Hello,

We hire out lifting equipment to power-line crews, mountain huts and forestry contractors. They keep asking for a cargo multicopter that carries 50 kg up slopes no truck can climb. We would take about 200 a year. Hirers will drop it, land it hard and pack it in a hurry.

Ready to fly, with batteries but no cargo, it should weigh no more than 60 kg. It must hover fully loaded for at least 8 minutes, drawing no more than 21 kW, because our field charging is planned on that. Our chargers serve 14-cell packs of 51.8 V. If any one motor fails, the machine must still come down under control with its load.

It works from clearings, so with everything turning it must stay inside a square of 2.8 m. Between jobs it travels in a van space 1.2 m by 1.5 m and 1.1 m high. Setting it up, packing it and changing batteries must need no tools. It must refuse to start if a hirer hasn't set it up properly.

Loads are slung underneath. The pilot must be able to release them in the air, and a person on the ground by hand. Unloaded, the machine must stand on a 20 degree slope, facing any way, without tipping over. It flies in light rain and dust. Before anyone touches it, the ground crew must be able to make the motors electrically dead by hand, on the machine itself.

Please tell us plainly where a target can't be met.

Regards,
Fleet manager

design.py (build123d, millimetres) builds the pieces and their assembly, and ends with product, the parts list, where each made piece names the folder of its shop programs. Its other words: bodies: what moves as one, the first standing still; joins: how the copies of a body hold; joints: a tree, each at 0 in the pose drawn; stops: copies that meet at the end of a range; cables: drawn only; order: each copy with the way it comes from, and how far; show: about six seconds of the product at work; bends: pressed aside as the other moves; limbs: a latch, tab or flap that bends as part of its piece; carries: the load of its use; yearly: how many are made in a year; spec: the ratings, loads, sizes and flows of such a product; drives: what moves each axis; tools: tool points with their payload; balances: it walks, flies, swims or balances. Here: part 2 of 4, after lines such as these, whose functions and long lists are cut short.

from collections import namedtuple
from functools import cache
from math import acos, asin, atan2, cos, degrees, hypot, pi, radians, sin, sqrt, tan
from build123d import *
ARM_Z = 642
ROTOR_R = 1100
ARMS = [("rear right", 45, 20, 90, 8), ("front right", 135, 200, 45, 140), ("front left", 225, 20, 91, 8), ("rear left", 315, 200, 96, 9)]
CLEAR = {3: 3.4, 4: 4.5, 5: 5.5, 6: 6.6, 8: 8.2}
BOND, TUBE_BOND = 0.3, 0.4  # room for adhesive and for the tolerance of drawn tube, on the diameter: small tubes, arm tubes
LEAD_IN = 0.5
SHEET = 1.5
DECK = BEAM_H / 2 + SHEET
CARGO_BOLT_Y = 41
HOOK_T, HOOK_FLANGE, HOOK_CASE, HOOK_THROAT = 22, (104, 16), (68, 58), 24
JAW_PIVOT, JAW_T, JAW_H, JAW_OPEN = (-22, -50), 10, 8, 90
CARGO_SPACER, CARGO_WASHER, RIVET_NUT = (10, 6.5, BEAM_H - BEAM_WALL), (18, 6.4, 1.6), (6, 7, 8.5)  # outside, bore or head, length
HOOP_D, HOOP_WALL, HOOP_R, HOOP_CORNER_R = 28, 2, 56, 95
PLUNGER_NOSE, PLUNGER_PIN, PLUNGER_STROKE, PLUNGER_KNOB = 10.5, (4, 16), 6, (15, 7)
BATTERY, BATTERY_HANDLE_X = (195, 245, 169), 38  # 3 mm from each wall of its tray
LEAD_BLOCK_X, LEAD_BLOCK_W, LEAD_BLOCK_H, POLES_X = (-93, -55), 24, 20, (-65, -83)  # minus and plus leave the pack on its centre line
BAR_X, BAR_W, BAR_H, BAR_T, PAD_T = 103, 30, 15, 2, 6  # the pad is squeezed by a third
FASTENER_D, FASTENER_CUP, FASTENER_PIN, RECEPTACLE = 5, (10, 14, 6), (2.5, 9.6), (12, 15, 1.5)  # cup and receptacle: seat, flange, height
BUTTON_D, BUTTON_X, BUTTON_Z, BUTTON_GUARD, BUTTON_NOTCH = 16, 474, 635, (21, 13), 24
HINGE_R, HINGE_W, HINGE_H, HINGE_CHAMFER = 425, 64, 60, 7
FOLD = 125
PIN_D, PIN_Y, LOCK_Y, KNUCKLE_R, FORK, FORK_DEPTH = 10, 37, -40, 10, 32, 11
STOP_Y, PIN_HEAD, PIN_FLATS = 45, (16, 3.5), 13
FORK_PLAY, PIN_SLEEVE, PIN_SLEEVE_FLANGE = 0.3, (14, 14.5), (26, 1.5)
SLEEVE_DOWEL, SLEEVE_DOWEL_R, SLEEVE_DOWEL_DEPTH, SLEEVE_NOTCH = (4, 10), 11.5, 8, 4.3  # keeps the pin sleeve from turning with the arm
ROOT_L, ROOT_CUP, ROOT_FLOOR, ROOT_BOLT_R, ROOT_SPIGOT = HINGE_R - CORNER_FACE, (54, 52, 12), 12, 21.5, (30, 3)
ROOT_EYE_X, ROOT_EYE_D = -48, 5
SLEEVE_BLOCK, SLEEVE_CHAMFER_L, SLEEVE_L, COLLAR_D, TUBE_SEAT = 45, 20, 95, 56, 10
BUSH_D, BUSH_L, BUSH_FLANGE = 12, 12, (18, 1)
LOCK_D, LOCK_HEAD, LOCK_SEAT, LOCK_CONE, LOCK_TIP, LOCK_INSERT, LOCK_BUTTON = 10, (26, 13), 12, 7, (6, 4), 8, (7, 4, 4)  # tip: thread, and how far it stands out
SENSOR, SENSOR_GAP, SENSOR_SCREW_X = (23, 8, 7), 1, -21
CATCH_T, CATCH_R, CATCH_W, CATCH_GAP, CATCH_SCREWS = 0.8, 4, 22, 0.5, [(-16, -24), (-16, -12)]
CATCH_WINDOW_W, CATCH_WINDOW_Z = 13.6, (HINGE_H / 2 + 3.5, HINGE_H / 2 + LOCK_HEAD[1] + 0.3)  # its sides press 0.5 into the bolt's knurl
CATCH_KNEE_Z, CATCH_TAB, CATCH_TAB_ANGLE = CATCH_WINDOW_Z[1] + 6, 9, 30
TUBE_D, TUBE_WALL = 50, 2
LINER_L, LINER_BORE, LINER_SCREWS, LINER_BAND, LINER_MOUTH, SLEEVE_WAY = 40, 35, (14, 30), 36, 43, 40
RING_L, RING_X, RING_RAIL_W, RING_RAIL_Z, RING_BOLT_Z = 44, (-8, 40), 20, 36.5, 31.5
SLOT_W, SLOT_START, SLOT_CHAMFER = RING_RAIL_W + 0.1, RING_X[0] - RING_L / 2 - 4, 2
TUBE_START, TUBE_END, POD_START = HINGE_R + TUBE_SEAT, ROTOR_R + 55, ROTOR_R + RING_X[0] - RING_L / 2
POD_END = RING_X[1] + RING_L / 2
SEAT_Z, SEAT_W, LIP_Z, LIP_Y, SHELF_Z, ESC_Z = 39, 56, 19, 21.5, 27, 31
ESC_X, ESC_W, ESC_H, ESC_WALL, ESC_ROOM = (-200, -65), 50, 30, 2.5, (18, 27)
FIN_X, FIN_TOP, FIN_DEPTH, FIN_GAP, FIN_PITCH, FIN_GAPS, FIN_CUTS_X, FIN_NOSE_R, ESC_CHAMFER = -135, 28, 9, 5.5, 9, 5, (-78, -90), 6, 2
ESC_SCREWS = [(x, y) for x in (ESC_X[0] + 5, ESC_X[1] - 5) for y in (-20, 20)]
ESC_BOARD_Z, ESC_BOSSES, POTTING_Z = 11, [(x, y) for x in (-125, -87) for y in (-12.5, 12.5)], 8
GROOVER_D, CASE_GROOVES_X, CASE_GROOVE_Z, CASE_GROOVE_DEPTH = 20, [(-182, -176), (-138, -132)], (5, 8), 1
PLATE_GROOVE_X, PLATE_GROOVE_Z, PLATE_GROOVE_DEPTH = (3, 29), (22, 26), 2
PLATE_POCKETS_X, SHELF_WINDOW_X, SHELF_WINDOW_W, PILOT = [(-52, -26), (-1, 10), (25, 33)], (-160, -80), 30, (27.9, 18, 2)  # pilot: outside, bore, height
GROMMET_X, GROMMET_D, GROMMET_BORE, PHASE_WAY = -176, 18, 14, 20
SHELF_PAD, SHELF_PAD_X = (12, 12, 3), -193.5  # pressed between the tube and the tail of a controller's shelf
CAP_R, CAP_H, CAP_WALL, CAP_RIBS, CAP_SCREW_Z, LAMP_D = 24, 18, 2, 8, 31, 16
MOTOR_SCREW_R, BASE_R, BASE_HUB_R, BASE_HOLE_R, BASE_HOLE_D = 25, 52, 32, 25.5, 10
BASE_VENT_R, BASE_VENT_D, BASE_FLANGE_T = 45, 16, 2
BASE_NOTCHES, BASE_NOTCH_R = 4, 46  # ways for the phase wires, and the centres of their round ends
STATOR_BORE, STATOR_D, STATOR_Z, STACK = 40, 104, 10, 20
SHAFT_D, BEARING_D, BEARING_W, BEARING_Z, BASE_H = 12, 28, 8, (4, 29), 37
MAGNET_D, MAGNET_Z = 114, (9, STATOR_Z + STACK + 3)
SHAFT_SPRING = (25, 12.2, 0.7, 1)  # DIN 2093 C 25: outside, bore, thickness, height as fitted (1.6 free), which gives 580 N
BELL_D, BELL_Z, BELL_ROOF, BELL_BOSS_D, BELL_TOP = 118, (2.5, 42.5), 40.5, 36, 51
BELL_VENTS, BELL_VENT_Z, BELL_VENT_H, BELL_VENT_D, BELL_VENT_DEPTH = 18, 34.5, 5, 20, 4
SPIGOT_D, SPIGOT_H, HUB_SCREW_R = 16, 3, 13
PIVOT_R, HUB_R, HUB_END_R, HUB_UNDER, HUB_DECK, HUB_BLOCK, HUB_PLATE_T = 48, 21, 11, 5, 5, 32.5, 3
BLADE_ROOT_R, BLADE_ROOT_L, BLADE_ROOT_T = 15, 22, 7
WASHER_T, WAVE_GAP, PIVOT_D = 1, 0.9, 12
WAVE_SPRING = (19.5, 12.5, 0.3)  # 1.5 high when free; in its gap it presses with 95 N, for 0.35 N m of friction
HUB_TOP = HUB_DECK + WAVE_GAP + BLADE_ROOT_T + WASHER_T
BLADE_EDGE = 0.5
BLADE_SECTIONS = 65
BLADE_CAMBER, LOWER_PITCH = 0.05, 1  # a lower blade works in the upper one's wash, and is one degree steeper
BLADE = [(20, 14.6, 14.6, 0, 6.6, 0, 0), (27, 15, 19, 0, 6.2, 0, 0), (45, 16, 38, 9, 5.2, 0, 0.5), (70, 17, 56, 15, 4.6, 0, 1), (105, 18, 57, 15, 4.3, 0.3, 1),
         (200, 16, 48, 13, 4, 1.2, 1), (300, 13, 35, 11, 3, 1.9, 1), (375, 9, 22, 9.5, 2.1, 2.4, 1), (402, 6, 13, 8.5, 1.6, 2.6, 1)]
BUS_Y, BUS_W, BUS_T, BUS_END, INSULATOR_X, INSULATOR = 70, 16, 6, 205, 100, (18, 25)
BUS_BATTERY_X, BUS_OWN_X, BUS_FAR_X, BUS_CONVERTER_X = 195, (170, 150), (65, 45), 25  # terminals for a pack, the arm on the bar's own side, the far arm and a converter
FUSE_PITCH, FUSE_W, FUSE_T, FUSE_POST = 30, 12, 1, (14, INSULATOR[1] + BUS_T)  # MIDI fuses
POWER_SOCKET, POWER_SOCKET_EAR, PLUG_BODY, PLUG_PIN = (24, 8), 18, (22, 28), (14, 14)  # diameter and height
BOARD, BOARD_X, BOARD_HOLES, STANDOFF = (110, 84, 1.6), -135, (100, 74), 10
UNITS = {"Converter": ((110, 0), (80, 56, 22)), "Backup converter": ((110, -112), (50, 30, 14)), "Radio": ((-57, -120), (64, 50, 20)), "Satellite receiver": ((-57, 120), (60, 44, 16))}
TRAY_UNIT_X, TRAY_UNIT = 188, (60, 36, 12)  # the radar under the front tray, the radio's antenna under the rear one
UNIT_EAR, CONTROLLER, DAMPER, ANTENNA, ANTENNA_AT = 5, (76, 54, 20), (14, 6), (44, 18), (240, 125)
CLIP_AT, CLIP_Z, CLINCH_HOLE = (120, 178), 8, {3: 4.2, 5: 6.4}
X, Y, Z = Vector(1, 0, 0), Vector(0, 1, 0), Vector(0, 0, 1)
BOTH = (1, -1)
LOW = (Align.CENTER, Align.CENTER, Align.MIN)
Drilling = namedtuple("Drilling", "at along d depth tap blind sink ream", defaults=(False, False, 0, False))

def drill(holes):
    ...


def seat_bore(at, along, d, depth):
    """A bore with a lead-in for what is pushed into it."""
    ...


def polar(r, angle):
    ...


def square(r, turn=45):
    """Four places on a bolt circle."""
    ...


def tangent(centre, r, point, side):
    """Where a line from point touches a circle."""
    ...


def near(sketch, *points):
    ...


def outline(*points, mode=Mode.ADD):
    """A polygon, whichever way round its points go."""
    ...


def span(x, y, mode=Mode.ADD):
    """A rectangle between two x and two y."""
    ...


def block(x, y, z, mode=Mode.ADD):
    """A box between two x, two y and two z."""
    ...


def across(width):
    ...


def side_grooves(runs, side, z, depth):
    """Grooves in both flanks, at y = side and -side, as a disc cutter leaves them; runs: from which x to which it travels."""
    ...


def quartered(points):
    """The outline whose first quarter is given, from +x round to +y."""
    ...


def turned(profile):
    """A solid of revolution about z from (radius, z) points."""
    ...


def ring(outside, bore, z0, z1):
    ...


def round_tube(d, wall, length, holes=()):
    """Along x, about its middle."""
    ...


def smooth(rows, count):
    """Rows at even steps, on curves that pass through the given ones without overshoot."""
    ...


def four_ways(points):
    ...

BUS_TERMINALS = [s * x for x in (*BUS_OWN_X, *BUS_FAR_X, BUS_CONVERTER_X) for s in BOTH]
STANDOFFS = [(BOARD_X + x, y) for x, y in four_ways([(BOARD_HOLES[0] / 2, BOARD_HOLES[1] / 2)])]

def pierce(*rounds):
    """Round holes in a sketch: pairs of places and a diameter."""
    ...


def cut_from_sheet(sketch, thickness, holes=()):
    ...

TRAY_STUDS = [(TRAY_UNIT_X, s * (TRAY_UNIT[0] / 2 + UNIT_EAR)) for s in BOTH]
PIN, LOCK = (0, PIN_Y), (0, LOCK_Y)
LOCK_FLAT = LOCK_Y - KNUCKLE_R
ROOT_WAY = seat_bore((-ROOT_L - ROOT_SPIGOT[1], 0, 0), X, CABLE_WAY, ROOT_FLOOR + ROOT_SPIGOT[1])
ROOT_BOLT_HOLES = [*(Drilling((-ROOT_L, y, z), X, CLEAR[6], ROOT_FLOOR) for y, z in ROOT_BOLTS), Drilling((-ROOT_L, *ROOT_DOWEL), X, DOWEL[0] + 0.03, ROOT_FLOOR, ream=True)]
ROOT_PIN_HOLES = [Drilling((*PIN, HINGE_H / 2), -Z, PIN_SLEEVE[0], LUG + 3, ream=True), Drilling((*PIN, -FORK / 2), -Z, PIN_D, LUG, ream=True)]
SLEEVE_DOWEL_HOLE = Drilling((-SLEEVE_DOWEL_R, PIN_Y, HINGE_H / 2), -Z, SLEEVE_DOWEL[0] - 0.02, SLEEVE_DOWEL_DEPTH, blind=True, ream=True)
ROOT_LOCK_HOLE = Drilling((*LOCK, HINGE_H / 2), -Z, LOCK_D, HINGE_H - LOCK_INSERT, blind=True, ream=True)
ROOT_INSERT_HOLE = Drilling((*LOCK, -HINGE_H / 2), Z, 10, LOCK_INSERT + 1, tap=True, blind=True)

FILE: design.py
ROOT_JIG_HOLES = [*(Drilling((x, LOCK_FLAT, z), Y, 3, 7, tap=True, blind=True) for x, z in CATCH_SCREWS), Drilling((SENSOR_SCREW_X, LOCK_Y, -HINGE_H / 2), Z, 3, 7, tap=True, blind=True),
                  *(Drilling((ROOT_EYE_X, s * HINGE_W / 2, 0), -s * Y, ROOT_EYE_D, (HINGE_W - ROOT_CUP[0]) / 2, sink=ROOT_EYE_D + 1) for s in BOTH)]
SLEEVE_BORES = [seat_bore((SLEEVE_L, 0, 0), -X, TUBE_D + TUBE_BOND, SLEEVE_L - TUBE_SEAT), Drilling((0, 0, 0), X, SLEEVE_WAY, TUBE_SEAT, sink=SLEEVE_WAY + 4)]
SLEEVE_PIN_HOLES = [Drilling((*PIN, FORK / 2), -Z, BUSH_D, FORK, ream=True), Drilling((*LOCK, FORK / 2), -Z, LOCK_D + 0.02, FORK, ream=True)]
SLEEVE_SCREW_HOLES = [Drilling((SLEEVE_L - x, 0, s * COLLAR_D / 2), -s * Z, CLEAR[4], 4, sink=9.6) for x in LINER_SCREWS for s in BOTH]


def hinge_chamfers():
    with BuildSketch() as corners:
        Rectangle(HINGE_W, HINGE_H)
        with BuildSketch(mode=Mode.SUBTRACT) as kept:
            Rectangle(HINGE_W, HINGE_H)
            chamfer(kept.vertices(), HINGE_CHAMFER)
    return corners.sketch


def make_hinge_root():
    """The half that is bolted to the corner block: a cup with a fork on either side."""
    side, stop = HINGE_W / 2, (-FORK_DEPTH, STOP_Y)
    heel, lock_heel = (-30, side), (-34, -side)
    with BuildPart() as root:
        with BuildSketch() as plan:
            span((-ROOT_L, 0), (-side, side))
            with Locations(PIN, LOCK):
                Circle(KNUCKLE_R)
            outline((0, side), tangent(PIN, KNUCKLE_R, stop, -1), stop, heel)
            outline((0, -side), lock_heel, (-22, LOCK_FLAT), (0, LOCK_FLAT))
            fillet(near(plan, heel, lock_heel), 8)
            fillet(near(plan, (0, PIN_Y - KNUCKLE_R), (0, LOCK_Y + KNUCKLE_R)), 3.2)
        extrude(amount=HINGE_H / 2, both=True)
        block((-FORK_DEPTH, KNUCKLE_R), (LOCK_FLAT, PIN_Y + KNUCKLE_R), (-FORK / 2, FORK / 2 + FORK_PLAY), Mode.SUBTRACT)
        with BuildSketch(Plane.YZ.offset(ROOT_FLOOR - ROOT_L)):
            RectangleRounded(*ROOT_CUP)
        extrude(amount=ROOT_L, mode=Mode.SUBTRACT)
        extrude(Plane.YZ.offset(-ROOT_L) * hinge_chamfers(), amount=ROOT_L / 2, mode=Mode.SUBTRACT)
        with BuildSketch(Plane.YZ.offset(-ROOT_L)):
            Circle((ROOT_SPIGOT[0] - 0.06) / 2)
        extrude(amount=-ROOT_SPIGOT[1])
        drill([ROOT_WAY, *ROOT_BOLT_HOLES, *ROOT_PIN_HOLES, SLEEVE_DOWEL_HOLE, ROOT_LOCK_HOLE, ROOT_INSERT_HOLE, *ROOT_JIG_HOLES])
    return root.part


def make_hinge_sleeve():
    """The half that holds the tube. Its knuckle's gusset meets the floor of the fork when the arm is folded."""
    side = HINGE_W / 2
    dx, dy = polar(hypot(FORK_DEPTH, STOP_Y - PIN_Y), degrees(atan2(STOP_Y - PIN_Y, -FORK_DEPTH)) - FOLD)
    touch = tangent(PIN, KNUCKLE_R, (dx, PIN_Y + dy), 1)
    heel = (touch[0] + (dx - touch[0]) * (side - touch[1]) / (PIN_Y + dy - touch[1]), side)
    lock_heel = (28, -side)
    tongue = FORK / 2 - 0.1
    with BuildPart() as sleeve:
        with BuildSketch() as plan:
            span((0, SLEEVE_BLOCK), (-side, side))
            with Locations(PIN, LOCK):
                Circle(KNUCKLE_R + 0.5, mode=Mode.SUBTRACT)
            fillet(near(plan, (0, PIN_Y - KNUCKLE_R), (0, LOCK_Y + KNUCKLE_R)), 3.2)
        extrude(amount=HINGE_H / 2, both=True)
        with BuildSketch() as knuckles:
            span((0, SLEEVE_BLOCK), (-side, side))
            with Locations(PIN, LOCK):
                Circle(KNUCKLE_R)
            outline((0, side), touch, heel)
            outline((0, -side), lock_heel, tangent(LOCK, KNUCKLE_R, lock_heel, -1))
            fillet(near(knuckles, heel, lock_heel, (0, PIN_Y - KNUCKLE_R), (0, LOCK_Y + KNUCKLE_R)), 8)
        extrude(amount=tongue, both=True)
        for s in BOTH:
            drill([Drilling((*PIN, s * tongue), -s * Z, 2 * KNUCKLE_R + 0.6, tongue - FORK / 2 + BUSH_FLANGE[1])])
        extrude(Plane.YZ.offset(SLEEVE_BLOCK) * hinge_chamfers(), amount=-SLEEVE_CHAMFER_L, mode=Mode.SUBTRACT)
        with BuildSketch(Plane.YZ.offset(SLEEVE_BLOCK)):
            Circle(COLLAR_D / 2)
        extrude(amount=SLEEVE_L - SLEEVE_BLOCK)
        drill(SLEEVE_BORES + SLEEVE_PIN_HOLES + SLEEVE_SCREW_HOLES)
    return sleeve.part


# Turned pieces are (radius, z) outlines.
PIN_GRIP = HINGE_H / 2 + FORK / 2 + PIN_SLEEVE[1] + PIN_SLEEVE_FLANGE[1]
PIN_R, PIN_TIP, PIN_SHOULDER = (PIN_D - 0.04) / 2, -PIN_GRIP - 13, 4 - PIN_GRIP
PIN_PROFILE = [(3.2, PIN_TIP), (4, PIN_TIP + 0.8), (4, PIN_SHOULDER), (PIN_R - LEAD_IN, PIN_SHOULDER), (PIN_R, PIN_SHOULDER + LEAD_IN), (PIN_R, 0), (PIN_HEAD[0] / 2, 0), (PIN_HEAD[0] / 2, PIN_HEAD[1])]
PIN_SLEEVE_R = (PIN_SLEEVE[0] - 0.03) / 2
PIN_SLEEVE_PROFILE = [(PIN_SLEEVE_R - 0.3, 0), (PIN_SLEEVE_R, 0.3), (PIN_SLEEVE_R, PIN_SLEEVE[1]), (PIN_SLEEVE_FLANGE[0] / 2, PIN_SLEEVE[1]), (PIN_SLEEVE_FLANGE[0] / 2, PIN_SLEEVE[1] + PIN_SLEEVE_FLANGE[1])]
LOCK_R, LOCK_END, LOCK_SHOULDER = (LOCK_D - 0.04) / 2, -HINGE_H - LOCK_TIP[1], LOCK_INSERT + 0.5 - HINGE_H
LOCK_RELIEF = (2.3, LOCK_SHOULDER - 2, LOCK_SHOULDER)
LOCK_PROFILE = [(LOCK_TIP[0] / 2 - 0.7, LOCK_END), (LOCK_TIP[0] / 2, LOCK_END + 0.7), (LOCK_TIP[0] / 2, LOCK_SHOULDER), (LOCK_R - 1, LOCK_SHOULDER), (LOCK_R, LOCK_SHOULDER + 1), (LOCK_R, 0),
                (LOCK_SEAT / 2, 0), (LOCK_HEAD[0] / 2, LOCK_CONE)]
LOCK_TOP = [(LOCK_HEAD[0] / 2, LOCK_HEAD[1] - LEAD_IN), (LOCK_HEAD[0] / 2 - LEAD_IN, LOCK_HEAD[1]), (LOCK_BUTTON[0] / 2, LOCK_HEAD[1]), (LOCK_BUTTON[0] / 2, LOCK_HEAD[1] + LOCK_BUTTON[2])]
LOCK_NECK = (LOCK_BUTTON[1] / 2, LOCK_HEAD[1], LOCK_HEAD[1] + 2)


def solid_bar(profile, *grooves):
    with BuildPart() as bar:
        add(turned([(0, profile[0][1]), *profile, (0, profile[-1][1])]))
        for r, z0, z1 in grooves:
            add(ring(30, 2 * r, z0, z1), mode=Mode.SUBTRACT)
    return bar.part


def make_hinge_pin():
    """Its M8 lock nut and a disc spring clamp the knuckle's bushes between one lug and the pin sleeve with 8 kN; their friction, 18 N m, holds a folded arm against 6 N m."""
    with BuildPart() as pin:
        add(solid_bar(PIN_PROFILE))
        for s in BOTH:
            block(across(PIN_HEAD[0]), (s * PIN_FLATS / 2, s * PIN_HEAD[0]), (0, PIN_HEAD[1]), Mode.SUBTRACT)
    return pin.part


def make_pin_sleeve():
    """Slides in one lug and hands the pin's clamping force to the knuckle, whatever play the fork has. A dowel in the flange's notch takes the friction, so that folding can't undo the nut."""
    with BuildPart() as sleeve:
        add(turned([(PIN_D / 2, 0), *PIN_SLEEVE_PROFILE, (PIN_D / 2, PIN_SLEEVE_PROFILE[-1][1])]))
        with BuildSketch(Plane.XY.offset(PIN_SLEEVE[1])):
            SlotCenterPoint((-PIN_SLEEVE_FLANGE[0] / 2, 0), (-SLEEVE_DOWEL_R, 0), SLEEVE_NOTCH)
        extrude(amount=PIN_SLEEVE_FLANGE[1], mode=Mode.SUBTRACT)
    return sleeve.part


def make_lock_bolt():
    """M6 at its tip. The cone under its knurled head pushes the catch aside on the way in; the lanyard's loop turns freely under the button on top."""
    return solid_bar(LOCK_PROFILE + LOCK_TOP, LOCK_RELIEF, LOCK_NECK)


def catch_blank(top):
    half = CATCH_W / 2
    with BuildSketch() as blank:
        outline((-21, -29), (-11, -29), (-11, -4), (half, 30), (half, top), (-half, top), (-half, 26), (-21, 2))
        span(across(CATCH_WINDOW_W), CATCH_WINDOW_Z, Mode.SUBTRACT)
        pierce((CATCH_SCREWS, CLEAR[3]))
    return blank.sketch


def make_lock_catch():
    """A spring leaf whose window snaps over the rim of the lock bolt's head. The bolt can only push it lengthwise; a thumb on its tab pushes it aside with about 4 N."""
    (dy, dz), (ny, nz) = polar(CATCH_TAB, 90 + CATCH_TAB_ANGLE), polar(CATCH_T, 180 + CATCH_TAB_ANGLE)
    knee, inner_knee = (0, CATCH_KNEE_Z), (-CATCH_T, CATCH_KNEE_Z - CATCH_T * tan(radians(CATCH_TAB_ANGLE / 2)))
    with BuildPart() as catch:
        with BuildSketch(Plane.YZ) as side:
            outline((0, -HINGE_H), knee, (dy, CATCH_KNEE_Z + dz), (dy + ny, CATCH_KNEE_Z + dz + nz), inner_knee, (-CATCH_T, -HINGE_H))
            fillet(near(side, inner_knee), CATCH_R)
            fillet(near(side, knee), CATCH_R + CATCH_T)
        extrude(amount=HINGE_H, both=True)
        extrude(Plane.XZ * catch_blank(CATCH_KNEE_Z + CATCH_TAB), amount=CATCH_TAB, both=True, mode=Mode.INTERSECT)
    return catch.part


# =====================================================================  Arm and pod
TUBE_MIDDLE = (TUBE_START + TUBE_END) / 2
ROLLED_UP = Z.rotate(Axis.X, ARMS[0][2])
LINER_SCREW_FIT = 4.1  # close on the M4 screws, which clock hinge and pod on the tube to 0.12 degrees each
TUBE_HOLES = [Drilling(X * (x - TUBE_MIDDLE) + way * s * TUBE_D / 2, -s * way, d, 6) for s in BOTH for x, way, d in (
    *((HINGE_R + SLEEVE_L - x, ROLLED_UP, LINER_SCREW_FIT) for x in LINER_SCREWS), *((POD_START + x, Y, LINER_SCREW_FIT) for x in LINER_SCREWS), (ROTOR_R + GROMMET_X, Z, GROMMET_D))]
LINER_R = (TUBE_D - TUBE_BOND) / 2 - TUBE_WALL
LINER_PROFILE = [(LINER_R - LEAD_IN, 0), (LINER_R, LEAD_IN), (LINER_R, LINER_L)]
LINER_INSIDE = [(LINER_MOUTH / 2, LINER_L), (LINER_BORE / 2, LINER_BAND)]
LINER_HOLES = [Drilling((s * LINER_R, 0, z), -s * X, 4, 6, tap=True) for z in LINER_SCREWS for s in BOTH]


def make_arm_tube():
    return round_tube(TUBE_D, TUBE_WALL, TUBE_END - TUBE_START, TUBE_HOLES)


def make_tube_liner():
    with BuildPart() as liner:
        add(turned([(LINER_BORE / 2, 0), *LINER_PROFILE, *LINER_INSIDE]))
        drill(LINER_HOLES)
    return liner.part


RING_BORES = [seat_bore((s * RING_L / 2, 0, 0), -s * X, TUBE_D + TUBE_BOND, RING_L) for s in BOTH]
RING_BOLT_HOLES = [Drilling((0, -RING_RAIL_W / 2, s * RING_BOLT_Z), Y, 5.2, RING_RAIL_W) for s in BOTH]
INNER_RING_HOLES = RING_BOLT_HOLES + [Drilling((x - RING_L / 2, s * COLLAR_D / 2, 0), -s * Y, CLEAR[4], 4, sink=9.6) for x in LINER_SCREWS for s in BOTH]
OUTER_RING_HOLES = RING_BOLT_HOLES + [Drilling((RING_L / 2, 0, s * CAP_SCREW_Z), -X, 3, 8, tap=True, blind=True) for s in BOTH]


def pod_ring_section(stock=0):
    """A collar with a rail above and below for the motor plates. The extrusion has stock all round and in its bore."""
    with BuildSketch() as section:
        Circle(COLLAR_D / 2 + stock)
        RectangleRounded(RING_RAIL_W + 2 * stock, 2 * (RING_RAIL_Z + stock), 1)
        fillet(near(section, *four_ways([(RING_RAIL_W / 2, COLLAR_D / 2 - 1)])), 5.5)
        Circle((TUBE_D + TUBE_BOND) / 2 - stock, mode=Mode.SUBTRACT)
    return section.sketch


def pod_ring(holes):
    with BuildPart() as collar:
        extrude(Plane.YZ * pod_ring_section(), amount=RING_L / 2, both=True)
        drill(RING_BORES + holes)
    return collar.part


def make_inner_pod_ring():
    return pod_ring(INNER_RING_HOLES)


def make_outer_pod_ring():
    return pod_ring(OUTER_RING_HOLES)


MOTOR_SCREW_Z = SEAT_Z - 6
MOTOR_PLATE_BORES = [Drilling((*p, LIP_Z), Z, 9.5, MOTOR_SCREW_Z - LIP_Z) for p in square(MOTOR_SCREW_R)]
PILOT_BORE = Drilling((0, 0, RING_RAIL_Z), Z, PILOT[1], SEAT_Z + PILOT[2] - RING_RAIL_Z)
MOTOR_PLATE_HOLES = [*(Drilling((*p, SEAT_Z), -Z, CLEAR[5], SEAT_Z - MOTOR_SCREW_Z) for p in square(MOTOR_SCREW_R)),
                     *(Drilling((*p, ESC_Z), -Z, CLEAR[3], ESC_Z - SHELF_Z) for p in ESC_SCREWS)]
MOTOR_PLATE_BOLT_HOLES = [hole for x in RING_X for hole in (Drilling((x, -SEAT_W / 2, RING_BOLT_Z), Y, 5.2, SEAT_W / 2, sink=11.2), Drilling((x, SEAT_W / 2, RING_BOLT_Z), -Y, 5, SEAT_W / 2 - 8, tap=True))]


def make_motor_plate():
    """Straddles the rails of the pod rings; its pilot centres the motor, and its tail is the controller's shelf."""
    with BuildPart() as plate:
        with BuildSketch(Plane.XY.offset(LIP_Z)) as seat:
            Rectangle(2 * POD_END, SEAT_W)
            fillet(seat.vertices().group_by(Axis.X)[-1], 15)
            fillet(seat.vertices().group_by(Axis.X)[0], 6)
        extrude(amount=SEAT_Z - LIP_Z)
        block(across(2 * POD_END), across(2 * LIP_Y), (LIP_Z, SHELF_Z), Mode.SUBTRACT)
        with BuildSketch(Plane.XY.offset(SHELF_Z)) as shelf:
            outline((ESC_X[0], -ESC_W / 2), (ESC_X[1], -ESC_W / 2), (6 - POD_END, -SEAT_W / 2), (6 - POD_END, SEAT_W / 2), (ESC_X[1], ESC_W / 2), (ESC_X[0], ESC_W / 2))
            fillet(shelf.vertices().group_by(Axis.X)[0], 4)
            fillet(near(shelf, (ESC_X[1], -ESC_W / 2), (ESC_X[1], ESC_W / 2)), 8)
            pierce(([(GROMMET_X, 0)], GROMMET_D))
            with Locations((sum(SHELF_WINDOW_X) / 2, 0)):
                RectangleRounded(SHELF_WINDOW_X[1] - SHELF_WINDOW_X[0], SHELF_WINDOW_W, 8, mode=Mode.SUBTRACT)
        extrude(amount=ESC_Z - SHELF_Z)
        with BuildSketch(Plane.XY.offset(SHELF_Z)) as slot:
            span((SLOT_START, POD_END + 10), across(SLOT_W))
            fillet(slot.vertices(), 3.5)
            for x0, x1 in PLATE_POCKETS_X:
                with Locations(((x0 + x1) / 2, 0)):
                    RectangleRounded(x1 - x0, 2 * LIP_Y, 3.5)
        extrude(amount=RING_RAIL_Z - SHELF_Z, mode=Mode.SUBTRACT)
        with BuildSketch(Plane.YZ.offset(SLOT_START)), Locations((0, SHELF_Z + SLOT_CHAMFER / 2)):
            Trapezoid(SLOT_W + 2 * SLOT_CHAMFER, SLOT_CHAMFER, 45)
        extrude(amount=POD_END - SLOT_START, mode=Mode.SUBTRACT)
        with BuildSketch(Plane.XY.offset(ESC_Z)) as way:
            span((-POD_END - 10, 5 - BASE_VENT_R), across(PHASE_WAY))
            fillet(way.vertices(), 3.5)
        extrude(amount=SEAT_Z - ESC_Z, mode=Mode.SUBTRACT)
        with Locations((0, 0, SEAT_Z)):
            Cylinder(PILOT[0] / 2, PILOT[2], align=LOW)
        side_grooves([PLATE_GROOVE_X], SEAT_W / 2, PLATE_GROOVE_Z, PLATE_GROOVE_DEPTH)
        drill([PILOT_BORE, *MOTOR_PLATE_BORES, *MOTOR_PLATE_HOLES, *MOTOR_PLATE_BOLT_HOLES])
    return plate.part


ESC_BOSS_Z = ESC_BOARD_Z + BOARD[2]
CASE_HOLES = [*(Drilling((*p, 0), Z, 3, 8, tap=True, blind=True) for p in ESC_SCREWS), *(Drilling((*p, ESC_BOSS_Z), Z, 3, 5.3, tap=True, blind=True) for p in ESC_BOSSES)]


def case_room():
    """The hollow of a controller case, with four bosses for the board."""
    x0, x1 = ESC_X
    with BuildPart() as hollow:
        with BuildSketch() as room:
            span((x0 + 10, x1 - 10), across(ESC_W - 2 * ESC_WALL))
            span((x0 + ESC_WALL, x1 - ESC_WALL), across(ESC_W - 20))
            fillet(room.vertices(), 3.5)
        extrude(amount=ESC_ROOM[0])
        with BuildSketch() as tall:
            span((x0 + 11, FIN_X - 3), across(ESC_W - 2 * ESC_WALL - 2))
            fillet(tall.vertices(), 5.5)
        extrude(amount=ESC_ROOM[1])
        with Locations(*((*p, ESC_BOSS_Z) for p in ESC_BOSSES)):
            Cylinder(3.5, ESC_H, align=LOW, mode=Mode.SUBTRACT)
    return hollow.part


def make_controller_case():
    """Open underneath, at z = 0; the fins stand in the propeller's wash. The slot for the phase wires reaches the potting, and drains a case that hangs upside down."""
    x0, x1 = ESC_X
    with BuildPart() as case:
        with BuildSketch() as plan:
            span(ESC_X, across(ESC_W))
            fillet(plan.vertices(), 4)
        extrude(amount=ESC_H)
        chamfer(case.edges().group_by(Axis.Z)[-1], ESC_CHAMFER)
        with BuildSketch(Plane.XZ) as nose:
            outline((x0 - 1, -1), (x1, -1), (x1, FIN_TOP), (FIN_X, FIN_TOP), (FIN_X, ESC_H), (x0 - 1, ESC_H))
            fillet(near(nose, (x1, FIN_TOP)), FIN_NOSE_R)
        extrude(amount=ESC_W, both=True, mode=Mode.INTERSECT)
        with BuildSketch(Plane.XY.offset(ESC_H)):
            with Locations((x1, 0)), GridLocations(0, FIN_PITCH, 1, FIN_GAPS):
                SlotOverall(2 * (x1 - FIN_X), FIN_GAP)
            with Locations(*((x, 0) for x in FIN_CUTS_X)):
                Rectangle(FIN_GAP, ESC_W + 2)
        extrude(amount=-FIN_DEPTH, mode=Mode.SUBTRACT)
        add(case_room(), mode=Mode.SUBTRACT)
        block((x1 - 5, x1), across(PHASE_WAY), (0, POTTING_Z), Mode.SUBTRACT)
        side_grooves(CASE_GROOVES_X, ESC_W / 2, CASE_GROOVE_Z, CASE_GROOVE_DEPTH)
        drill(CASE_HOLES)
    return case.part


def dome(r, h):
    with BuildPart() as body:
        with BuildSketch(Plane.XZ):
            with BuildLine():
                rim = ThreePointArc((r, 0), (0.83 * r, 0.66 * h), (LAMP_D / 2 + 3, h))
                Polyline(rim @ 1, (0, h), (0, 0), rim @ 0)
            make_face()
        revolve(axis=Axis.Z)
    return body.part


def make_lamp_cap():
    """Closes the tube; z points out along the arm."""
    with BuildPart() as cap:
        with BuildSketch():
            for k in range(CAP_RIBS // 2):
                Rectangle(2 * CAP_R + 8, CAP_WALL, rotation=(k + 0.5) * 360 / CAP_RIBS)
        extrude(amount=CAP_H + 1, taper=1)
        add(dome(CAP_R + 2.5, CAP_H), mode=Mode.INTERSECT)
        add(dome(CAP_R, CAP_H))
        with BuildSketch():
            Circle(COLLAR_D / 2 - 0.5)
            RectangleRounded(2 * RING_RAIL_Z, RING_RAIL_W - 4, 4)
            pierce(([(s * CAP_SCREW_Z, 0) for s in BOTH], CLEAR[3]))
        extrude(amount=CAP_WALL)
        add(dome(CAP_R - CAP_WALL, CAP_H - CAP_WALL), mode=Mode.SUBTRACT)
        Cylinder((LAMP_D + BOND) / 2, CAP_H, align=LOW, mode=Mode.SUBTRACT)
    return cap.part


# =====================================================================  Motor
BASE_OUTSIDE = [(STATOR_BORE / 2 - LEAD_IN, BASE_H), (STATOR_BORE / 2 + 0.04, BASE_H - LEAD_IN), (STATOR_BORE / 2 + 0.04, STATOR_Z), (BASE_HUB_R, STATOR_Z), (BASE_HUB_R, BASE_FLANGE_T),
                (BASE_R, BASE_FLANGE_T), (BASE_R, 0)]
BASE_SHOULDER_R, BASE_SEAT_R = BEARING_D / 2 - 2, (BEARING_D - 0.02) / 2  # N7 for two 6001 bearings of clearance C3
BASE_UPPER_SEAT = [(BASE_SEAT_R + LEAD_IN, BASE_H), (BASE_SEAT_R, BASE_H - LEAD_IN), (BASE_SEAT_R, BEARING_Z[1]), (BASE_SHOULDER_R, BEARING_Z[1])]
BASE_LOWER_SEAT = [(BASE_SEAT_R + LEAD_IN, 0), (BASE_SEAT_R, LEAD_IN), (BASE_SEAT_R, BEARING_Z[0] + BEARING_W), (BASE_SHOULDER_R, BEARING_Z[0] + BEARING_W)]
BASE_HOLES = [*(Drilling((*p, 0), Z, 5, STATOR_Z, tap=True) for p in square(MOTOR_SCREW_R)), *(Drilling((*p, 0), Z, BASE_VENT_D, BASE_FLANGE_T) for p in square(BASE_VENT_R)),
              *(Drilling((*p, 0), Z, BASE_HOLE_D, STATOR_Z) for p in square(BASE_HOLE_R, 0))]
BELL_OUTSIDE = [(BELL_BOSS_D / 2 - LEAD_IN, BELL_TOP), (BELL_BOSS_D / 2 - 0.03, BELL_TOP - LEAD_IN), (BELL_BOSS_D / 2 - 0.03, BELL_Z[1] + 2), (BELL_D / 2 - 1, BELL_Z[1]), (BELL_D / 2, BELL_Z[1] - 1), (BELL_D / 2, BELL_Z[0])]
BELL_INSIDE = [(MAGNET_D / 2 + LEAD_IN, BELL_Z[0]), (MAGNET_D / 2, BELL_Z[0] + LEAD_IN), (MAGNET_D / 2, MAGNET_Z[1]), (MAGNET_D / 2 - 0.7, MAGNET_Z[1]), (MAGNET_D / 2 - 0.7, BELL_ROOF), (SHAFT_D / 2, BELL_ROOF)]
BELL_VENT_R = BELL_D / 2 + BELL_VENT_D / 2 - BELL_VENT_DEPTH
BELL_HOLES = [Drilling((*p, BELL_TOP), -Z, 4, BELL_TOP - BELL_ROOF, tap=True) for p in square(HUB_SCREW_R)]
# The shaft is hardened and ground. It is pressed into the bell, slides into two 6001 bearings by hand, and has the groove of a DIN 471 circlip 12 x 1.
# A spacer between the inner rings is matched to the base, so that the bearings have no end play. A disc spring clamps them against the circlip with more than the rotor's thrust.
SHAFT_GROOVE = (5.75, BEARING_Z[0] - 1.1, BEARING_Z[0])
JOURNAL_R = (SHAFT_D - 0.01) / 2  # g5
SHAFT_PROFILE = [(JOURNAL_R - LEAD_IN, 1), (JOURNAL_R, 1 + LEAD_IN), (JOURNAL_R, BELL_ROOF - 1), (SHAFT_D / 2 + 0.02, BELL_ROOF - 0.5), (SHAFT_D / 2 + 0.02, BELL_TOP),
                 (SPIGOT_D / 2 - 0.02, BELL_TOP), (SPIGOT_D / 2 - 0.02, BELL_TOP + SPIGOT_H)]
SPACER_D, SPACER_BORE, SPACER_L, BEARING_SPAN = 16, 12.1, BELL_ROOF - BASE_H - SHAFT_SPRING[3], BEARING_Z[1] - BEARING_Z[0] - BEARING_W


def make_motor_base():
    """Between the vents, four wide notches are cut in the rim, so that the three phase wires pass side by side whichever way the base is screwed on."""
    with BuildPart() as base:
        add(turned(BASE_OUTSIDE + BASE_LOWER_SEAT + BASE_UPPER_SEAT[::-1]))
        with BuildSketch(), PolarLocations(BASE_R, BASE_NOTCHES):
            SlotCenterToCenter(2 * (BASE_R - BASE_NOTCH_R), PHASE_WAY)
        extrude(amount=BASE_FLANGE_T, mode=Mode.SUBTRACT)
        drill(BASE_HOLES)
    return base.part


def make_motor_bell():
    """With magnets, shaft and hub it is balanced to G 2.5, by putty under its roof."""
    with BuildPart() as bell:
        add(turned([*BELL_OUTSIDE, *BELL_INSIDE, (SHAFT_D / 2, BELL_TOP)]))
        with BuildSketch(Plane.XY.offset(BELL_VENT_Z)):
            with PolarLocations(BELL_VENT_R, BELL_VENTS):
                Circle(BELL_VENT_D / 2)
        extrude(amount=BELL_VENT_H, mode=Mode.SUBTRACT)
        drill(BELL_HOLES)
    return bell.part


def make_motor_shaft():
    return solid_bar(SHAFT_PROFILE, SHAFT_GROOVE)


def make_shaft_spacer():
    return ring(SPACER_D, SPACER_BORE, 0, SPACER_L)


def make_bearing_spacer():
    return ring(SPACER_D, SPACER_BORE, 0, BEARING_SPAN)


# =====================================================================  Propeller
PIVOTS = [(s * PIVOT_R, 0) for s in BOTH]
HUB_HOLES = [*(Drilling((*p, HUB_TOP), -Z, CLEAR[4], HUB_TOP) for p in square(HUB_SCREW_R)), *(Drilling((*p, HUB_DECK), -Z, 8, HUB_DECK + HUB_UNDER, tap=True) for p in PIVOTS),
             *(Drilling((s * 25, 0, HUB_TOP), -Z, 9, HUB_TOP + HUB_UNDER) for s in BOTH)]
HUB_BORES = [seat_bore((0, 0, -HUB_UNDER), Z, BELL_BOSS_D + 0.4, HUB_UNDER), seat_bore((0, 0, 0), Z, SPIGOT_D, HUB_TOP)]
HUB_FLANK = asin((HUB_R - HUB_END_R) / PIVOT_R)
HUB_CORNER_Y = (HUB_R - HUB_BLOCK * sin(HUB_FLANK)) / cos(HUB_FLANK)

# A blade swings until its edge meets the corner of the hub's block.
BLADE_SWING = round(degrees(atan2(HUB_CORNER_Y, HUB_BLOCK - PIVOT_R) - asin(BLADE_ROOT_R / hypot(HUB_CORNER_Y, HUB_BLOCK - PIVOT_R))), 1)


def hub_plan():
    with BuildSketch() as plan:
        Circle(HUB_R)
        with Locations(*PIVOTS):
            Circle(HUB_END_R)
        outline(*quartered([(PIVOT_R + HUB_END_R * sin(HUB_FLANK), HUB_END_R * cos(HUB_FLANK)), (HUB_R * sin(HUB_FLANK), HUB_R * cos(HUB_FLANK))]))
    return plan.sketch


def make_hub():
    with BuildPart() as hub:
        extrude(Plane.XY.offset(-HUB_UNDER) * hub_plan(), amount=HUB_UNDER + HUB_TOP)
        for s in BOTH:
            block((s * HUB_BLOCK, s * 2 * PIVOT_R), across(2 * HUB_R), (HUB_DECK, HUB_TOP), Mode.SUBTRACT)
        drill(HUB_BORES + HUB_HOLES)
    return hub.part


def make_pivot_sleeve():
    """The pivot bolt clamps through it, and the blade turns on it."""
    return ring(PIVOT_D, CLEAR[8], 0, HUB_TOP - HUB_DECK)


def hub_plate_blank():
    with BuildSketch() as blank:
        add(hub_plan())
        pierce((square(HUB_SCREW_R), CLEAR[4]), (PIVOTS, CLEAR[8]))
    return blank.sketch


def make_hub_plate():
    return cut_from_sheet(hub_plate_blank(), HUB_PLATE_T)


def mean_line(row, hand, u):
    """A point (y, z) of a section's middle, at the share u from its nose. hand 1: an upper blade, whose swept edge trails; -1: a lower one, whose swept edge leads."""
    _, straight, swept, angle, _, rise, foil = row
    y = u * (straight + swept) - (straight if hand > 0 else swept)
    camber = 4 * u * (1 - u) * BLADE_CAMBER * foil * (straight + swept)
    return Vector(y, rise + hand * (camber - y * tan(radians(angle + LOWER_PITCH * foil * (hand < 0)))))


def half_thickness(row, u):
    thick, foil = row[4], row[6]
    wing = 5 * (thick - 0.3 * BLADE_EDGE) * (0.2969 * sqrt(u) - 0.126 * u - 0.3516 * u ** 2 + 0.2843 * u ** 3 - 0.1036 * u ** 4) + u * BLADE_EDGE / 2
    neck = thick / 2 * sqrt(1 - (1 - min(1, 3 * u)) ** 4) * (1 - 0.4 * u ** 8)
    return foil * wing + (1 - foil) * neck


def blade_root():
    """A flat eye that turns on the pivot sleeve."""
    with BuildPart() as root:
        with BuildSketch():
            Circle(BLADE_ROOT_R)
            span((0, BLADE_ROOT_L), across(2 * BLADE_ROOT_R))
        extrude(amount=BLADE_ROOT_T / 2, both=True)
        Hole(PIVOT_D / 2 + 0.05)
    return root.part


def blade(hand):
    """Carbon and epoxy laminate, bought in balanced pairs. At 3,800 rpm the air takes a sixth of its stiffness in torsion, and it pulls 3.4 kN."""
    with BuildPart() as body:
        for row in smooth(BLADE, BLADE_SECTIONS):
            shares = [(1 - cos(abs(k) * pi / 20), 1 if k > 0 else -1) for k in range(-10, 11)]
            points = [mean_line(row, hand, u) + Y * side * half_thickness(row, u) for u, side in shares]
            with BuildSketch(Plane.YZ.offset(row[0])):
                with BuildLine():
                    add(Edge.make_spline(points, parameters=list(range(len(points)))))
                    Line(points[-1], points[0])
                make_face()
        loft()
        add(blade_root())
    return body.part


def make_upper_blade():
    return blade(1)


def make_lower_blade():
    return blade(-1)


# =====================================================================  Electrics that the maker makes
BUS_HOLES = [*(Drilling((x, 0, BUS_T / 2), -Z, 5, BUS_T, tap=True) for x in BUS_TERMINALS),
             *(Drilling((s * x, 0, BUS_T / 2), -Z, d, BUS_T) for x, d in ((INSULATOR_X, CLEAR[5]), (BUS_BATTERY_X, 9)) for s in BOTH)]


def make_bus_bar():
    with BuildPart() as bar:
        Box(2 * BUS_END, BUS_W, BUS_T)
        drill(BUS_HOLES)
    return bar.part


def make_hub_board():
    with BuildPart() as board:
        with BuildSketch():
            Rectangle(*BOARD[:2])
            pierce(([(x - BOARD_X, y) for x, y in STANDOFFS], 3.2))
        extrude(amount=BOARD[2])
    return board.part


# =====================================================================  Bought parts
HEADS = {"ISO4762": {4: (7, 4, 3), 5: (8.5, 5, 4), 6: (10, 6, 5), 8: (13, 8, 6)},
         "ISO7380": {3: (5.7, 1.65, 2), 4: (7.6, 2.2, 2.5), 5: (9.5, 2.75, 3), 6: (10.5, 3.3, 4), 8: (14, 4.4, 5)},
         "ISO10642": {4: (8.96, 2.48, 2.5), 5: (11.2, 3.1, 3)}}  # head diameter, head height, key


def make_screw(name):
    standard, size = name.split(" M")
    d, length = map(int, size.split("x"))
    head, high, key = HEADS[standard][d]
    top = {"ISO4762": [(d / 2, 0), (head / 2, 0), (head / 2, 0.9 * high), (0.45 * head, high)],
           "ISO7380": [(d / 2, 0), (head / 2, 0), (head / 2, 0.15 * high), (0.45 * head, 0.4 * high), (0.2 * head + 0.2, high)],
           "ISO10642": [(d / 2, -high), (head / 2, 0)]}[standard]
    with BuildPart() as screw:
        add(solid_bar([(d / 2 - 0.45, -length), (d / 2, 0.45 - length), *top]))
        with BuildSketch(Plane.XY.offset(top[-1][1])):
            RegularPolygon(key / 2, 6, major_radius=False)
        extrude(amount=-0.55 * high, mode=Mode.SUBTRACT)
    return screw.part


def hexagon_nut(flats, d, high, collar=0):
    with BuildPart() as nut:
        with BuildSketch():
            RegularPolygon(flats / 2, 6, major_radius=False)
        extrude(amount=high)
        if collar:
            Cylinder(flats / 2 - 0.3, high + collar, align=LOW)
        Cylinder(d / 2, high + collar, align=LOW, mode=Mode.SUBTRACT)
    return nut.part


def clinch_nut(d, body, high):
    return turned([(d / 2, -0.9), (CLINCH_HOLE[d] / 2, -0.9), (CLINCH_HOLE[d] / 2, 0), (body / 2, 0), (body / 2, high), (d / 2, high)])


def make_rivet_nut():
    """Its thin head lies flush, at z = 0."""
    r, head, length = RIVET_NUT[0] / 2 + 0.02, RIVET_NUT[1] / 2, RIVET_NUT[2]
    return turned([(2, -length), (r - LEAD_IN, -length), (r, LEAD_IN - length), (r, r - head), (head, 0), (2.1, 0), (2.1, -3), (2, -3)])


def disc_spring(outside, bore, thick, high):
    return turned([(outside / 2, 0), (outside / 2, thick), (bore / 2, high), (bore / 2, high - thick)])


def make_wave_washer():
    """It stands a tenth higher than its gap, and presses on the blade."""
    outside, bore, thick = WAVE_SPRING
    rise = WAVE_GAP + 0.1 - thick
    with BuildPart() as spring:
        with BuildSketch(Plane.XZ):
            with BuildLine():
                under_side, upper_side = (Spline(*((x, z + rise * sin(pi * x / bore) ** 2) for x in range(-12, 13))) for z in (0, thick))
                for end in (0, 1):
                    Line(under_side @ end, upper_side @ end)
            make_face()
        extrude(amount=outside, both=True)
        add(ring(outside, bore, -1, 2), mode=Mode.INTERSECT)
    return spring.part


def make_cable_clip():
    """The lead runs along x."""
    with BuildPart() as clip:
        block(across(20), across(20), (0, 2))
        block(across(8), across(8), (2, CLIP_Z + 4))
        drill([Drilling((-4, 0, CLIP_Z), X, 3.6, 8)])
    return clip.part


def open_ring(outside, bore, thick, mouth):
    with BuildPart() as clip:
        add(ring(outside, bore, 0, thick))
        block((0, outside), across(mouth), (0, thick), Mode.SUBTRACT)
    return clip.part


def make_hinge_bush():
    """Its flange's underside is z = 0."""
    return turned([(PIN_D / 2 + 0.02, -BUSH_L), (BUSH_D / 2 + 0.02, -BUSH_L), (BUSH_D / 2 + 0.02, 0), (BUSH_FLANGE[0] / 2, 0), (BUSH_FLANGE[0] / 2, BUSH_FLANGE[1] - LEAD_IN),
                   (BUSH_FLANGE[0] / 2 - LEAD_IN, BUSH_FLANGE[1]), (PIN_D / 2 + 0.02, BUSH_FLANGE[1])])


def make_grommet(hole, bore, wall, length):
    """A flange lies on the wall, at z = 0, and a barb springs out behind it."""
    r = hole / 2
    return turned([(bore / 2, -length), (r - 0.2, -length), (r - 0.2, -wall - 1.5), (r + 0.8, -wall), (r, -wall), (r, 0), (r + 2, 0), (r + 2, 2), (bore / 2, 2)])


def make_shelf_pad():
    """Props the controller's shelf on the tube, so that it can't ring with the passing blades. The shelf springs by two thirds of their overlap."""
    with BuildPart() as pad:
        with BuildSketch():
            RectangleRounded(*SHELF_PAD[:2], 1)
        extrude(amount=SHELF_PAD[2])
    return pad.part


def make_leg_plug():
    """Its flange's underside is z = 0; three fins grip the tube's bore."""
    r, fin = HOOP_D / 2 - HOOP_WALL - 1.5, HOOP_D / 2 - HOOP_WALL + 0.3
    fins = [p for z in (-9, -6, -3) for p in ((r, z - 0.8), (fin, z - 0.4), (fin, z), (r, z))]
    return turned([(r - 1.2, -11), (r, -11), *fins, (r, 0), (HOOP_D / 2 - 0.2, 0), (HOOP_D / 2 - 0.2, 1.5), (0, 1.5), (0, 0), (r - 1.2, 0)])


def make_stator():
    """A spoked carrier, a laminated stack and 36 coils."""
    with BuildPart() as stator:
        add(ring(STATOR_BORE + 6, STATOR_BORE, STATOR_Z, STATOR_Z + STACK + 2))
        with BuildSketch(Plane.XY.offset(STATOR_Z + 1)):
            Circle(38)
            Circle(33, mode=Mode.SUBTRACT)
            with PolarLocations(28, 8, start_angle=22.5):
                Rectangle(12, 3)
            with PolarLocations(STATOR_D / 2 - 7.6, 36):
                Rectangle(15, 5)
        extrude(amount=STACK)
        with BuildSketch(Plane.XY.offset(STATOR_Z - 3)):
            with PolarLocations(STATOR_D / 2 - 7.5, 36):
                Rectangle(11, 6.2)
        extrude(amount=STACK + 8)
    return stator.part


def make_magnet_ring():
    with BuildPart() as rotor:
        add(ring(MAGNET_D - 0.06, MAGNET_D - 4, *MAGNET_Z))
        with BuildSketch(Plane.XY.offset(STATOR_Z + 1)):
            with PolarLocations(STATOR_D / 2 + 1.9, 42):
                Rectangle(2.8, 6.4)
        extrude(amount=STACK)
    return rotor.part


def make_controller_board():
    """Its transistors lie on top, under a thermal pad that meets the case; the capacitors stand at the tail."""
    x0, x1 = ESC_X[0] + 12, ESC_X[1] - 12
    with BuildPart() as board:
        block((x0, x1), across(ESC_W - 10), (ESC_BOARD_Z, ESC_BOSS_Z))
        block((FIN_X + 2, x1 - 2), across(ESC_W - 14), (ESC_BOSS_Z, ESC_ROOM[0]))
        drill([Drilling((*p, ESC_BOSS_Z), Z, 8, ESC_H) for p in ESC_BOSSES] + [Drilling((*p, ESC_BOARD_Z), Z, 3.2, BOARD[2]) for p in ESC_BOSSES])
        with Locations((x0 + 24, 0, ESC_BOSS_Z)), GridLocations(14, 13, 3, 3):
            Cylinder(5, 12.5, align=LOW)
        with Locations(((x0 + x1) / 2, 0, ESC_BOARD_Z - 1.4)), GridLocations(18, 0, 3, 1):
            Box(9, 9, 1.4, align=LOW)
    return board.part


def make_potting():
    """Poured over the board in its case. It seals it, and holds the ends of its leads."""
    with BuildPart() as potting:
        add(case_room())
        split(bisect_by=Plane.XY.offset(POTTING_Z))
        add(make_controller_board(), mode=Mode.SUBTRACT)
        drill([Drilling((*p, ESC_BOARD_Z), -Z, 5.8, 1.7) for p in ESC_BOSSES] + [Drilling((*p, ESC_BOARD_Z), Z, 8, ESC_ROOM[0]) for p in ESC_BOSSES])
    return potting.part


def make_lamp():
    return solid_bar([(LAMP_D / 2, CAP_H - 9), (LAMP_D / 2, CAP_H), (LAMP_D / 2 - 2, CAP_H + 1.5), (2, CAP_H + 2.3)])


def make_battery():
    """Its two power leads and its signal socket are on a block at its inner end. All lie on its centre line, so that any pack fits either tray."""
    with BuildPart() as pack:
        with BuildSketch():
            RectangleRounded(*BATTERY[:2], 10)
        extrude(amount=BATTERY[2])
        chamfer(pack.edges().group_by(Axis.Z)[0], 6)
        block(LEAD_BLOCK_X, across(LEAD_BLOCK_W), (BATTERY[2], BATTERY[2] + LEAD_BLOCK_H))
        with BuildSketch(*(Plane.YZ.offset(s * BATTERY_HANDLE_X) for s in BOTH)):
            span(across(116), (BATTERY[2], BATTERY[2] + 34))
            span(across(96), (BATTERY[2], BATTERY[2] + 25), Mode.SUBTRACT)
        extrude(amount=6, both=True)
    return pack.part


def eared_case(size, ears, screw):
    """A box on a flange whose two ears lie along x."""
    with BuildPart() as case:
        with BuildSketch():
            RectangleRounded(*size[:2], 4)
        extrude(amount=size[2])
        chamfer(case.edges().group_by(Axis.Z)[-1], 1.5)
        with BuildSketch():
            SlotCenterToCenter(2 * ears, 10)
            pierce(([(s * ears, 0) for s in BOTH], CLEAR[screw]))
        extrude(amount=3)
    return case.part


def make_unit(name):
    size = UNITS[name][1]
    with BuildPart() as unit:
        add(eared_case(size, size[0] / 2 + UNIT_EAR, 3))
        if name == "Converter":
            with Locations((0, 0, size[2])), GridLocations(0, 6, 1, 8):
                Box(size[0], 3, 12, mode=Mode.SUBTRACT)
        if name == "Radio":
            block(across(36), across(36), (size[2], size[2] + 8))
            add(ring(33, 14, size[2] + 2, size[2] + 8), mode=Mode.SUBTRACT)
    return unit.part


def make_tray_unit():
    return eared_case(TRAY_UNIT, TRAY_STUDS[0][1], 3)


def make_flight_controller():
    with BuildPart() as case:
        with BuildSketch():
            RectangleRounded(*CONTROLLER[:2], 5)
        extrude(amount=CONTROLLER[2])
        chamfer(case.edges().group_by(Axis.Z)[-1], 2)
        with Locations((0, 0, CONTROLLER[2] / 2)), GridLocations(CONTROLLER[0], 12, 2, 3):
            Box(8, 9, 6, mode=Mode.SUBTRACT)
    return case.part


def make_antenna():
    return solid_bar([(ANTENNA[0] / 2, 0), (ANTENNA[0] / 2, ANTENNA[1] - 6), (ANTENNA[0] / 2 - 6, ANTENNA[1])])


def make_power_socket():
    """Its flange lies on the deck, at z = 0, and its terminal on the bus bar."""
    foot = -SHEET - INSULATOR[1]
    with BuildPart() as socket:
        add(solid_bar([(POWER_SOCKET[0] / 2, foot), (POWER_SOCKET[0] / 2, POWER_SOCKET[1])]))
        with BuildSketch():
            RectangleRounded(2 * POWER_SOCKET_EAR + 10, POWER_SOCKET[0] + 6, 6)
            pierce(([(s * POWER_SOCKET_EAR, 0) for s in BOTH], CLEAR[3]))
        extrude(amount=3)
        drill([seat_bore((0, 0, POWER_SOCKET[1]), -Z, PLUG_PIN[0] - 0.04, PLUG_PIN[1] + 1), Drilling((0, 0, foot), Z, 8, 12)])
    return socket.part


def make_power_plug():
    return solid_bar([(PLUG_PIN[0] / 2 - 1, -PLUG_PIN[1]), (PLUG_PIN[0] / 2, 1 - PLUG_PIN[1]), (PLUG_PIN[0] / 2, 0), (PLUG_BODY[0] / 2, 0), (PLUG_BODY[0] / 2, PLUG_BODY[1] - 6), (PLUG_BODY[0] / 2 - 2, PLUG_BODY[1])])


def insulator(across_corners, high):
    with BuildPart() as post:
        with BuildSketch():
            RegularPolygon(across_corners / 2, 6)
        extrude(amount=high)
        drill([Drilling((0, 0, 0), Z, 5, 8), Drilling((0, 0, high), -Z, 5, 8)])
    return post.part


def make_fuse():
    """Along x, about its middle."""
    with BuildPart() as fuse:
        with BuildSketch():
            RectangleRounded(FUSE_PITCH + 11, FUSE_W, 2)
            pierce(([(s * FUSE_PITCH / 2, 0) for s in BOTH], CLEAR[5]))
        extrude(amount=FUSE_T)
        block(across(13), across(FUSE_W), (-3.5, FUSE_T + 3.5))
    return fuse.part


LUG_T, LUG_REACH, LUG_BARREL, SMALL_LUG_BARREL = 2, 22, 8, 5


def lug(palm, barrel):
    """Its barrel points along +x."""
    with BuildPart() as body:
        with BuildSketch():
            Circle(palm / 2)
            span((0, LUG_REACH - 8), across(barrel - 1))
            Circle(CLEAR[5] / 2, mode=Mode.SUBTRACT)
        extrude(amount=LUG_T)
        with BuildSketch(Plane.YZ.offset(LUG_REACH - 10)):
            with Locations((0, barrel / 2 + 0.2)):
                Circle(barrel / 2)
        extrude(amount=10)
    return body.part


JAW_TOP = JAW_PIVOT[1] + JAW_H / 2
HOOK_THREADS = [Drilling((0, s * CARGO_BOLT_Y, 0), -Z, 6, HOOK_FLANGE[1] - 2) for s in BOTH]


def make_cargo_hook():
    """The case of a release hook. It hangs from z = 0; a latch inside holds the jaw shut without current."""
    with BuildPart() as hook:
        with BuildSketch(Plane.YZ) as side:
            span(across(HOOK_FLANGE[0]), (-HOOK_FLANGE[1], 0))
            span(across(HOOK_CASE[0]), (-HOOK_CASE[1], 0))
            fillet(near(side, *((s * HOOK_CASE[0] / 2, -z) for s in BOTH for z in (HOOK_FLANGE[1], HOOK_CASE[1]))), 6)
            with Locations((0, -HOOK_CASE[1])):
                SlotCenterToCenter(2 * (HOOK_CASE[1] + JAW_TOP) + HOOK_THROAT, HOOK_THROAT, rotation=90, mode=Mode.SUBTRACT)
        extrude(amount=HOOK_T / 2, both=True)
        block(across(JAW_T + 0.4), (JAW_PIVOT[0] - JAW_H / 2, 1 - JAW_PIVOT[0]), (-HOOK_CASE[1], JAW_TOP), Mode.SUBTRACT)
        drill([*HOOK_THREADS, Drilling((HOOK_T / 2, *JAW_PIVOT), -X, 5.1, HOOK_T)])
    return hook.part


def make_hook_jaw():
    with BuildPart() as jaw:
        with BuildSketch(Plane.YZ):
            span((JAW_PIVOT[0], -JAW_PIVOT[0]), (JAW_TOP - JAW_H, JAW_TOP))
            with Locations(JAW_PIVOT):
                Circle(JAW_H / 2 - 0.2)
        extrude(amount=JAW_T / 2, both=True)
        with BuildSketch(Plane.YZ), Locations(JAW_PIVOT):
            Circle(2.5)
        extrude(amount=HOOK_T / 2, both=True)
    return jaw.part


PLUNGER_NECK, PLUNGER_COLLAR = 6, (5.5, 2 - PLUNGER_NOSE)  # the collar's diameter and top


def make_latch_plunger():
    """The body of an index plunger, whose hexagon bears at z = 0. Its spring holds the pin in; pulled and given a quarter turn, the pin stays out."""
    with BuildPart() as body:
        add(solid_bar([(4, -PLUNGER_NOSE), (4, PLUNGER_NECK)]))
        add(hexagon_nut(10, 7, 4))
        drill([Drilling((0, 0, -PLUNGER_NOSE), Z, PLUNGER_COLLAR[0] + 0.1, PLUNGER_NOSE + PLUNGER_COLLAR[1] + PLUNGER_STROKE), Drilling((0, 0, PLUNGER_NECK), -Z, PLUNGER_PIN[0] + 0.1, PLUNGER_NOSE)])
    return body.part


def make_latch_pin():
    r, tip, knob, top = PLUNGER_PIN[0] / 2, -PLUNGER_PIN[1], PLUNGER_KNOB[0] / 2, PLUNGER_NECK + PLUNGER_KNOB[1]
    collar, shoulder = PLUNGER_COLLAR[0] / 2, PLUNGER_COLLAR[1]
    return solid_bar([(r - 0.7, tip), (r, tip + 0.7), (r, -PLUNGER_NOSE), (collar, -PLUNGER_NOSE), (collar, shoulder), (r, shoulder), (r, PLUNGER_NECK), (4, PLUNGER_NECK),
                      (knob, top - 3.5), (knob, top - 1), (knob - 1, top)])


# The battery bar's quarter-turn fasteners, z = 0 on the bar's web
CROSS_PIN_Z = -BAR_T - SHEET - RECEPTACLE[2] - FASTENER_PIN[0] / 2


def make_fastener_cup():
    """Its knurled neck keeps the stud on the bar. Its spring pulls the cross pin into the receptacle's detent."""
    seat, flange, high = FASTENER_CUP
    return turned([(FASTENER_D / 2 + 0.05, -BAR_T + 0.2), (seat / 2 + 0.045, -BAR_T + 0.2), (seat / 2 + 0.045, 0), (flange / 2, 0), (flange / 2, high), (FASTENER_D / 2 + 0.05, high)])


def make_fastener_stud():
    _, flange, high = FASTENER_CUP
    with BuildPart() as stud:
        add(solid_bar([(FASTENER_D / 2 - 1, CROSS_PIN_Z - 3), (FASTENER_D / 2, CROSS_PIN_Z - 2), (FASTENER_D / 2, high), (flange / 2, high), (flange / 2, high + 1.5)]))
        with BuildSketch(Plane.XZ), Locations((0, high + 5.5)):
            RectangleRounded(20, 9, 3)
        extrude(amount=1.25, both=True)
        with BuildSketch(Plane.XZ), Locations((0, CROSS_PIN_Z)):
            Circle(FASTENER_PIN[0] / 2)
        extrude(amount=FASTENER_PIN[1] / 2, both=True)
    return stud.part


def make_receptacle():
    """Clinched into the tray's flange. The cross pin goes through its slot and turns between two lugs."""
    seat, flange, high = RECEPTACLE
    under_flange, pin = -BAR_T - SHEET, FASTENER_PIN[0] / 2
    with BuildPart() as receptacle:
        add(solid_bar([(flange / 2, under_flange - high), (flange / 2, under_flange), (seat / 2 + 0.045, under_flange), (seat / 2 + 0.045, -BAR_T - 0.2)]))
        block(across(FASTENER_PIN[1] + 0.6), across(2 * pin + 0.4), (under_flange - high, 0), Mode.SUBTRACT)
        for s in BOTH:
            block((s * pin, s * 5), (s * pin, s * 5), (CROSS_PIN_Z - pin, under_flange - high))
        Hole(FASTENER_D / 2 + 0.15)
    return receptacle.part


def make_lock_sensor():
    """Lies on the lug, at z = 0, and sees the tip of the lock bolt when that is home."""
    face = -LOCK_TIP[0] / 2 - SENSOR_GAP
    with BuildPart() as sensor:
        block((face - SENSOR[0], face), across(SENSOR[1]), (0, SENSOR[2]))
        drill([Drilling((SENSOR_SCREW_X, 0, 0), Z, 3.2, SENSOR[2])])
    return sensor.part


def make_dowel(d, length):
    r = d / 2
    return solid_bar([(r - 0.4, 0), (r, 0.4), (r, length - 0.4), (r - 0.4, length)])


def make_stop_button():
    """Its guard stands in the canopy's notch."""
    guard, reach = BUTTON_GUARD[0] / 2, BUTTON_GUARD[1]
    return solid_bar([(BUTTON_D / 2, -24), (BUTTON_D / 2, 0), (guard, 0), (guard, reach - 1), (guard - 1, reach), (7, reach), (7, reach - 2)])


# =====================================================================  Where every copy stands
def pose(at, z_dir=Z, x_dir=None):
    return Location(Plane(at, x_dir=x_dir, z_dir=z_dir))


def way(place, direction):
    """A direction of a placed piece, in the product's frame."""
    return (place * Pos(direction)).position - place.position


def spot(place, *point):
    return (place * Pos(*point)).position


FRAME = Pos(0, 0, ARM_Z)
TOP = FRAME * Pos(0, 0, DECK)
FLIP = Rot(180, 0, 0)
ENDS = [FRAME, FRAME * Rot(0, 0, 180)]
CORNERS = [FRAME * turn for turn in (Rot(0, 0, 0), Rot(0, 180, 0), Rot(0, 0, 180), Rot(180, 0, 0))]
QUARTERS = [(1, 1), (-1, 1), (-1, -1), (1, -1)]
ARM_AXES = [FRAME * Rot(0, 0, heading) for _, heading, *_ in ARMS]
HINGES = [axis * Pos(HINGE_R, 0, 0) * Rot(arm[2], 0, 0) for axis, arm in zip(ARM_AXES, ARMS)]
PIN_SEAT = FORK / 2 + PIN_SLEEVE_PROFILE[-1][1]
PINS = [hinge * (Pos(*PIN, PIN_SEAT) if arm[2] == ARMS[0][2] else Pos(*PIN, -HINGE_H / 2) * FLIP) for hinge, arm in zip(HINGES, ARMS)]  # every pin goes in from above
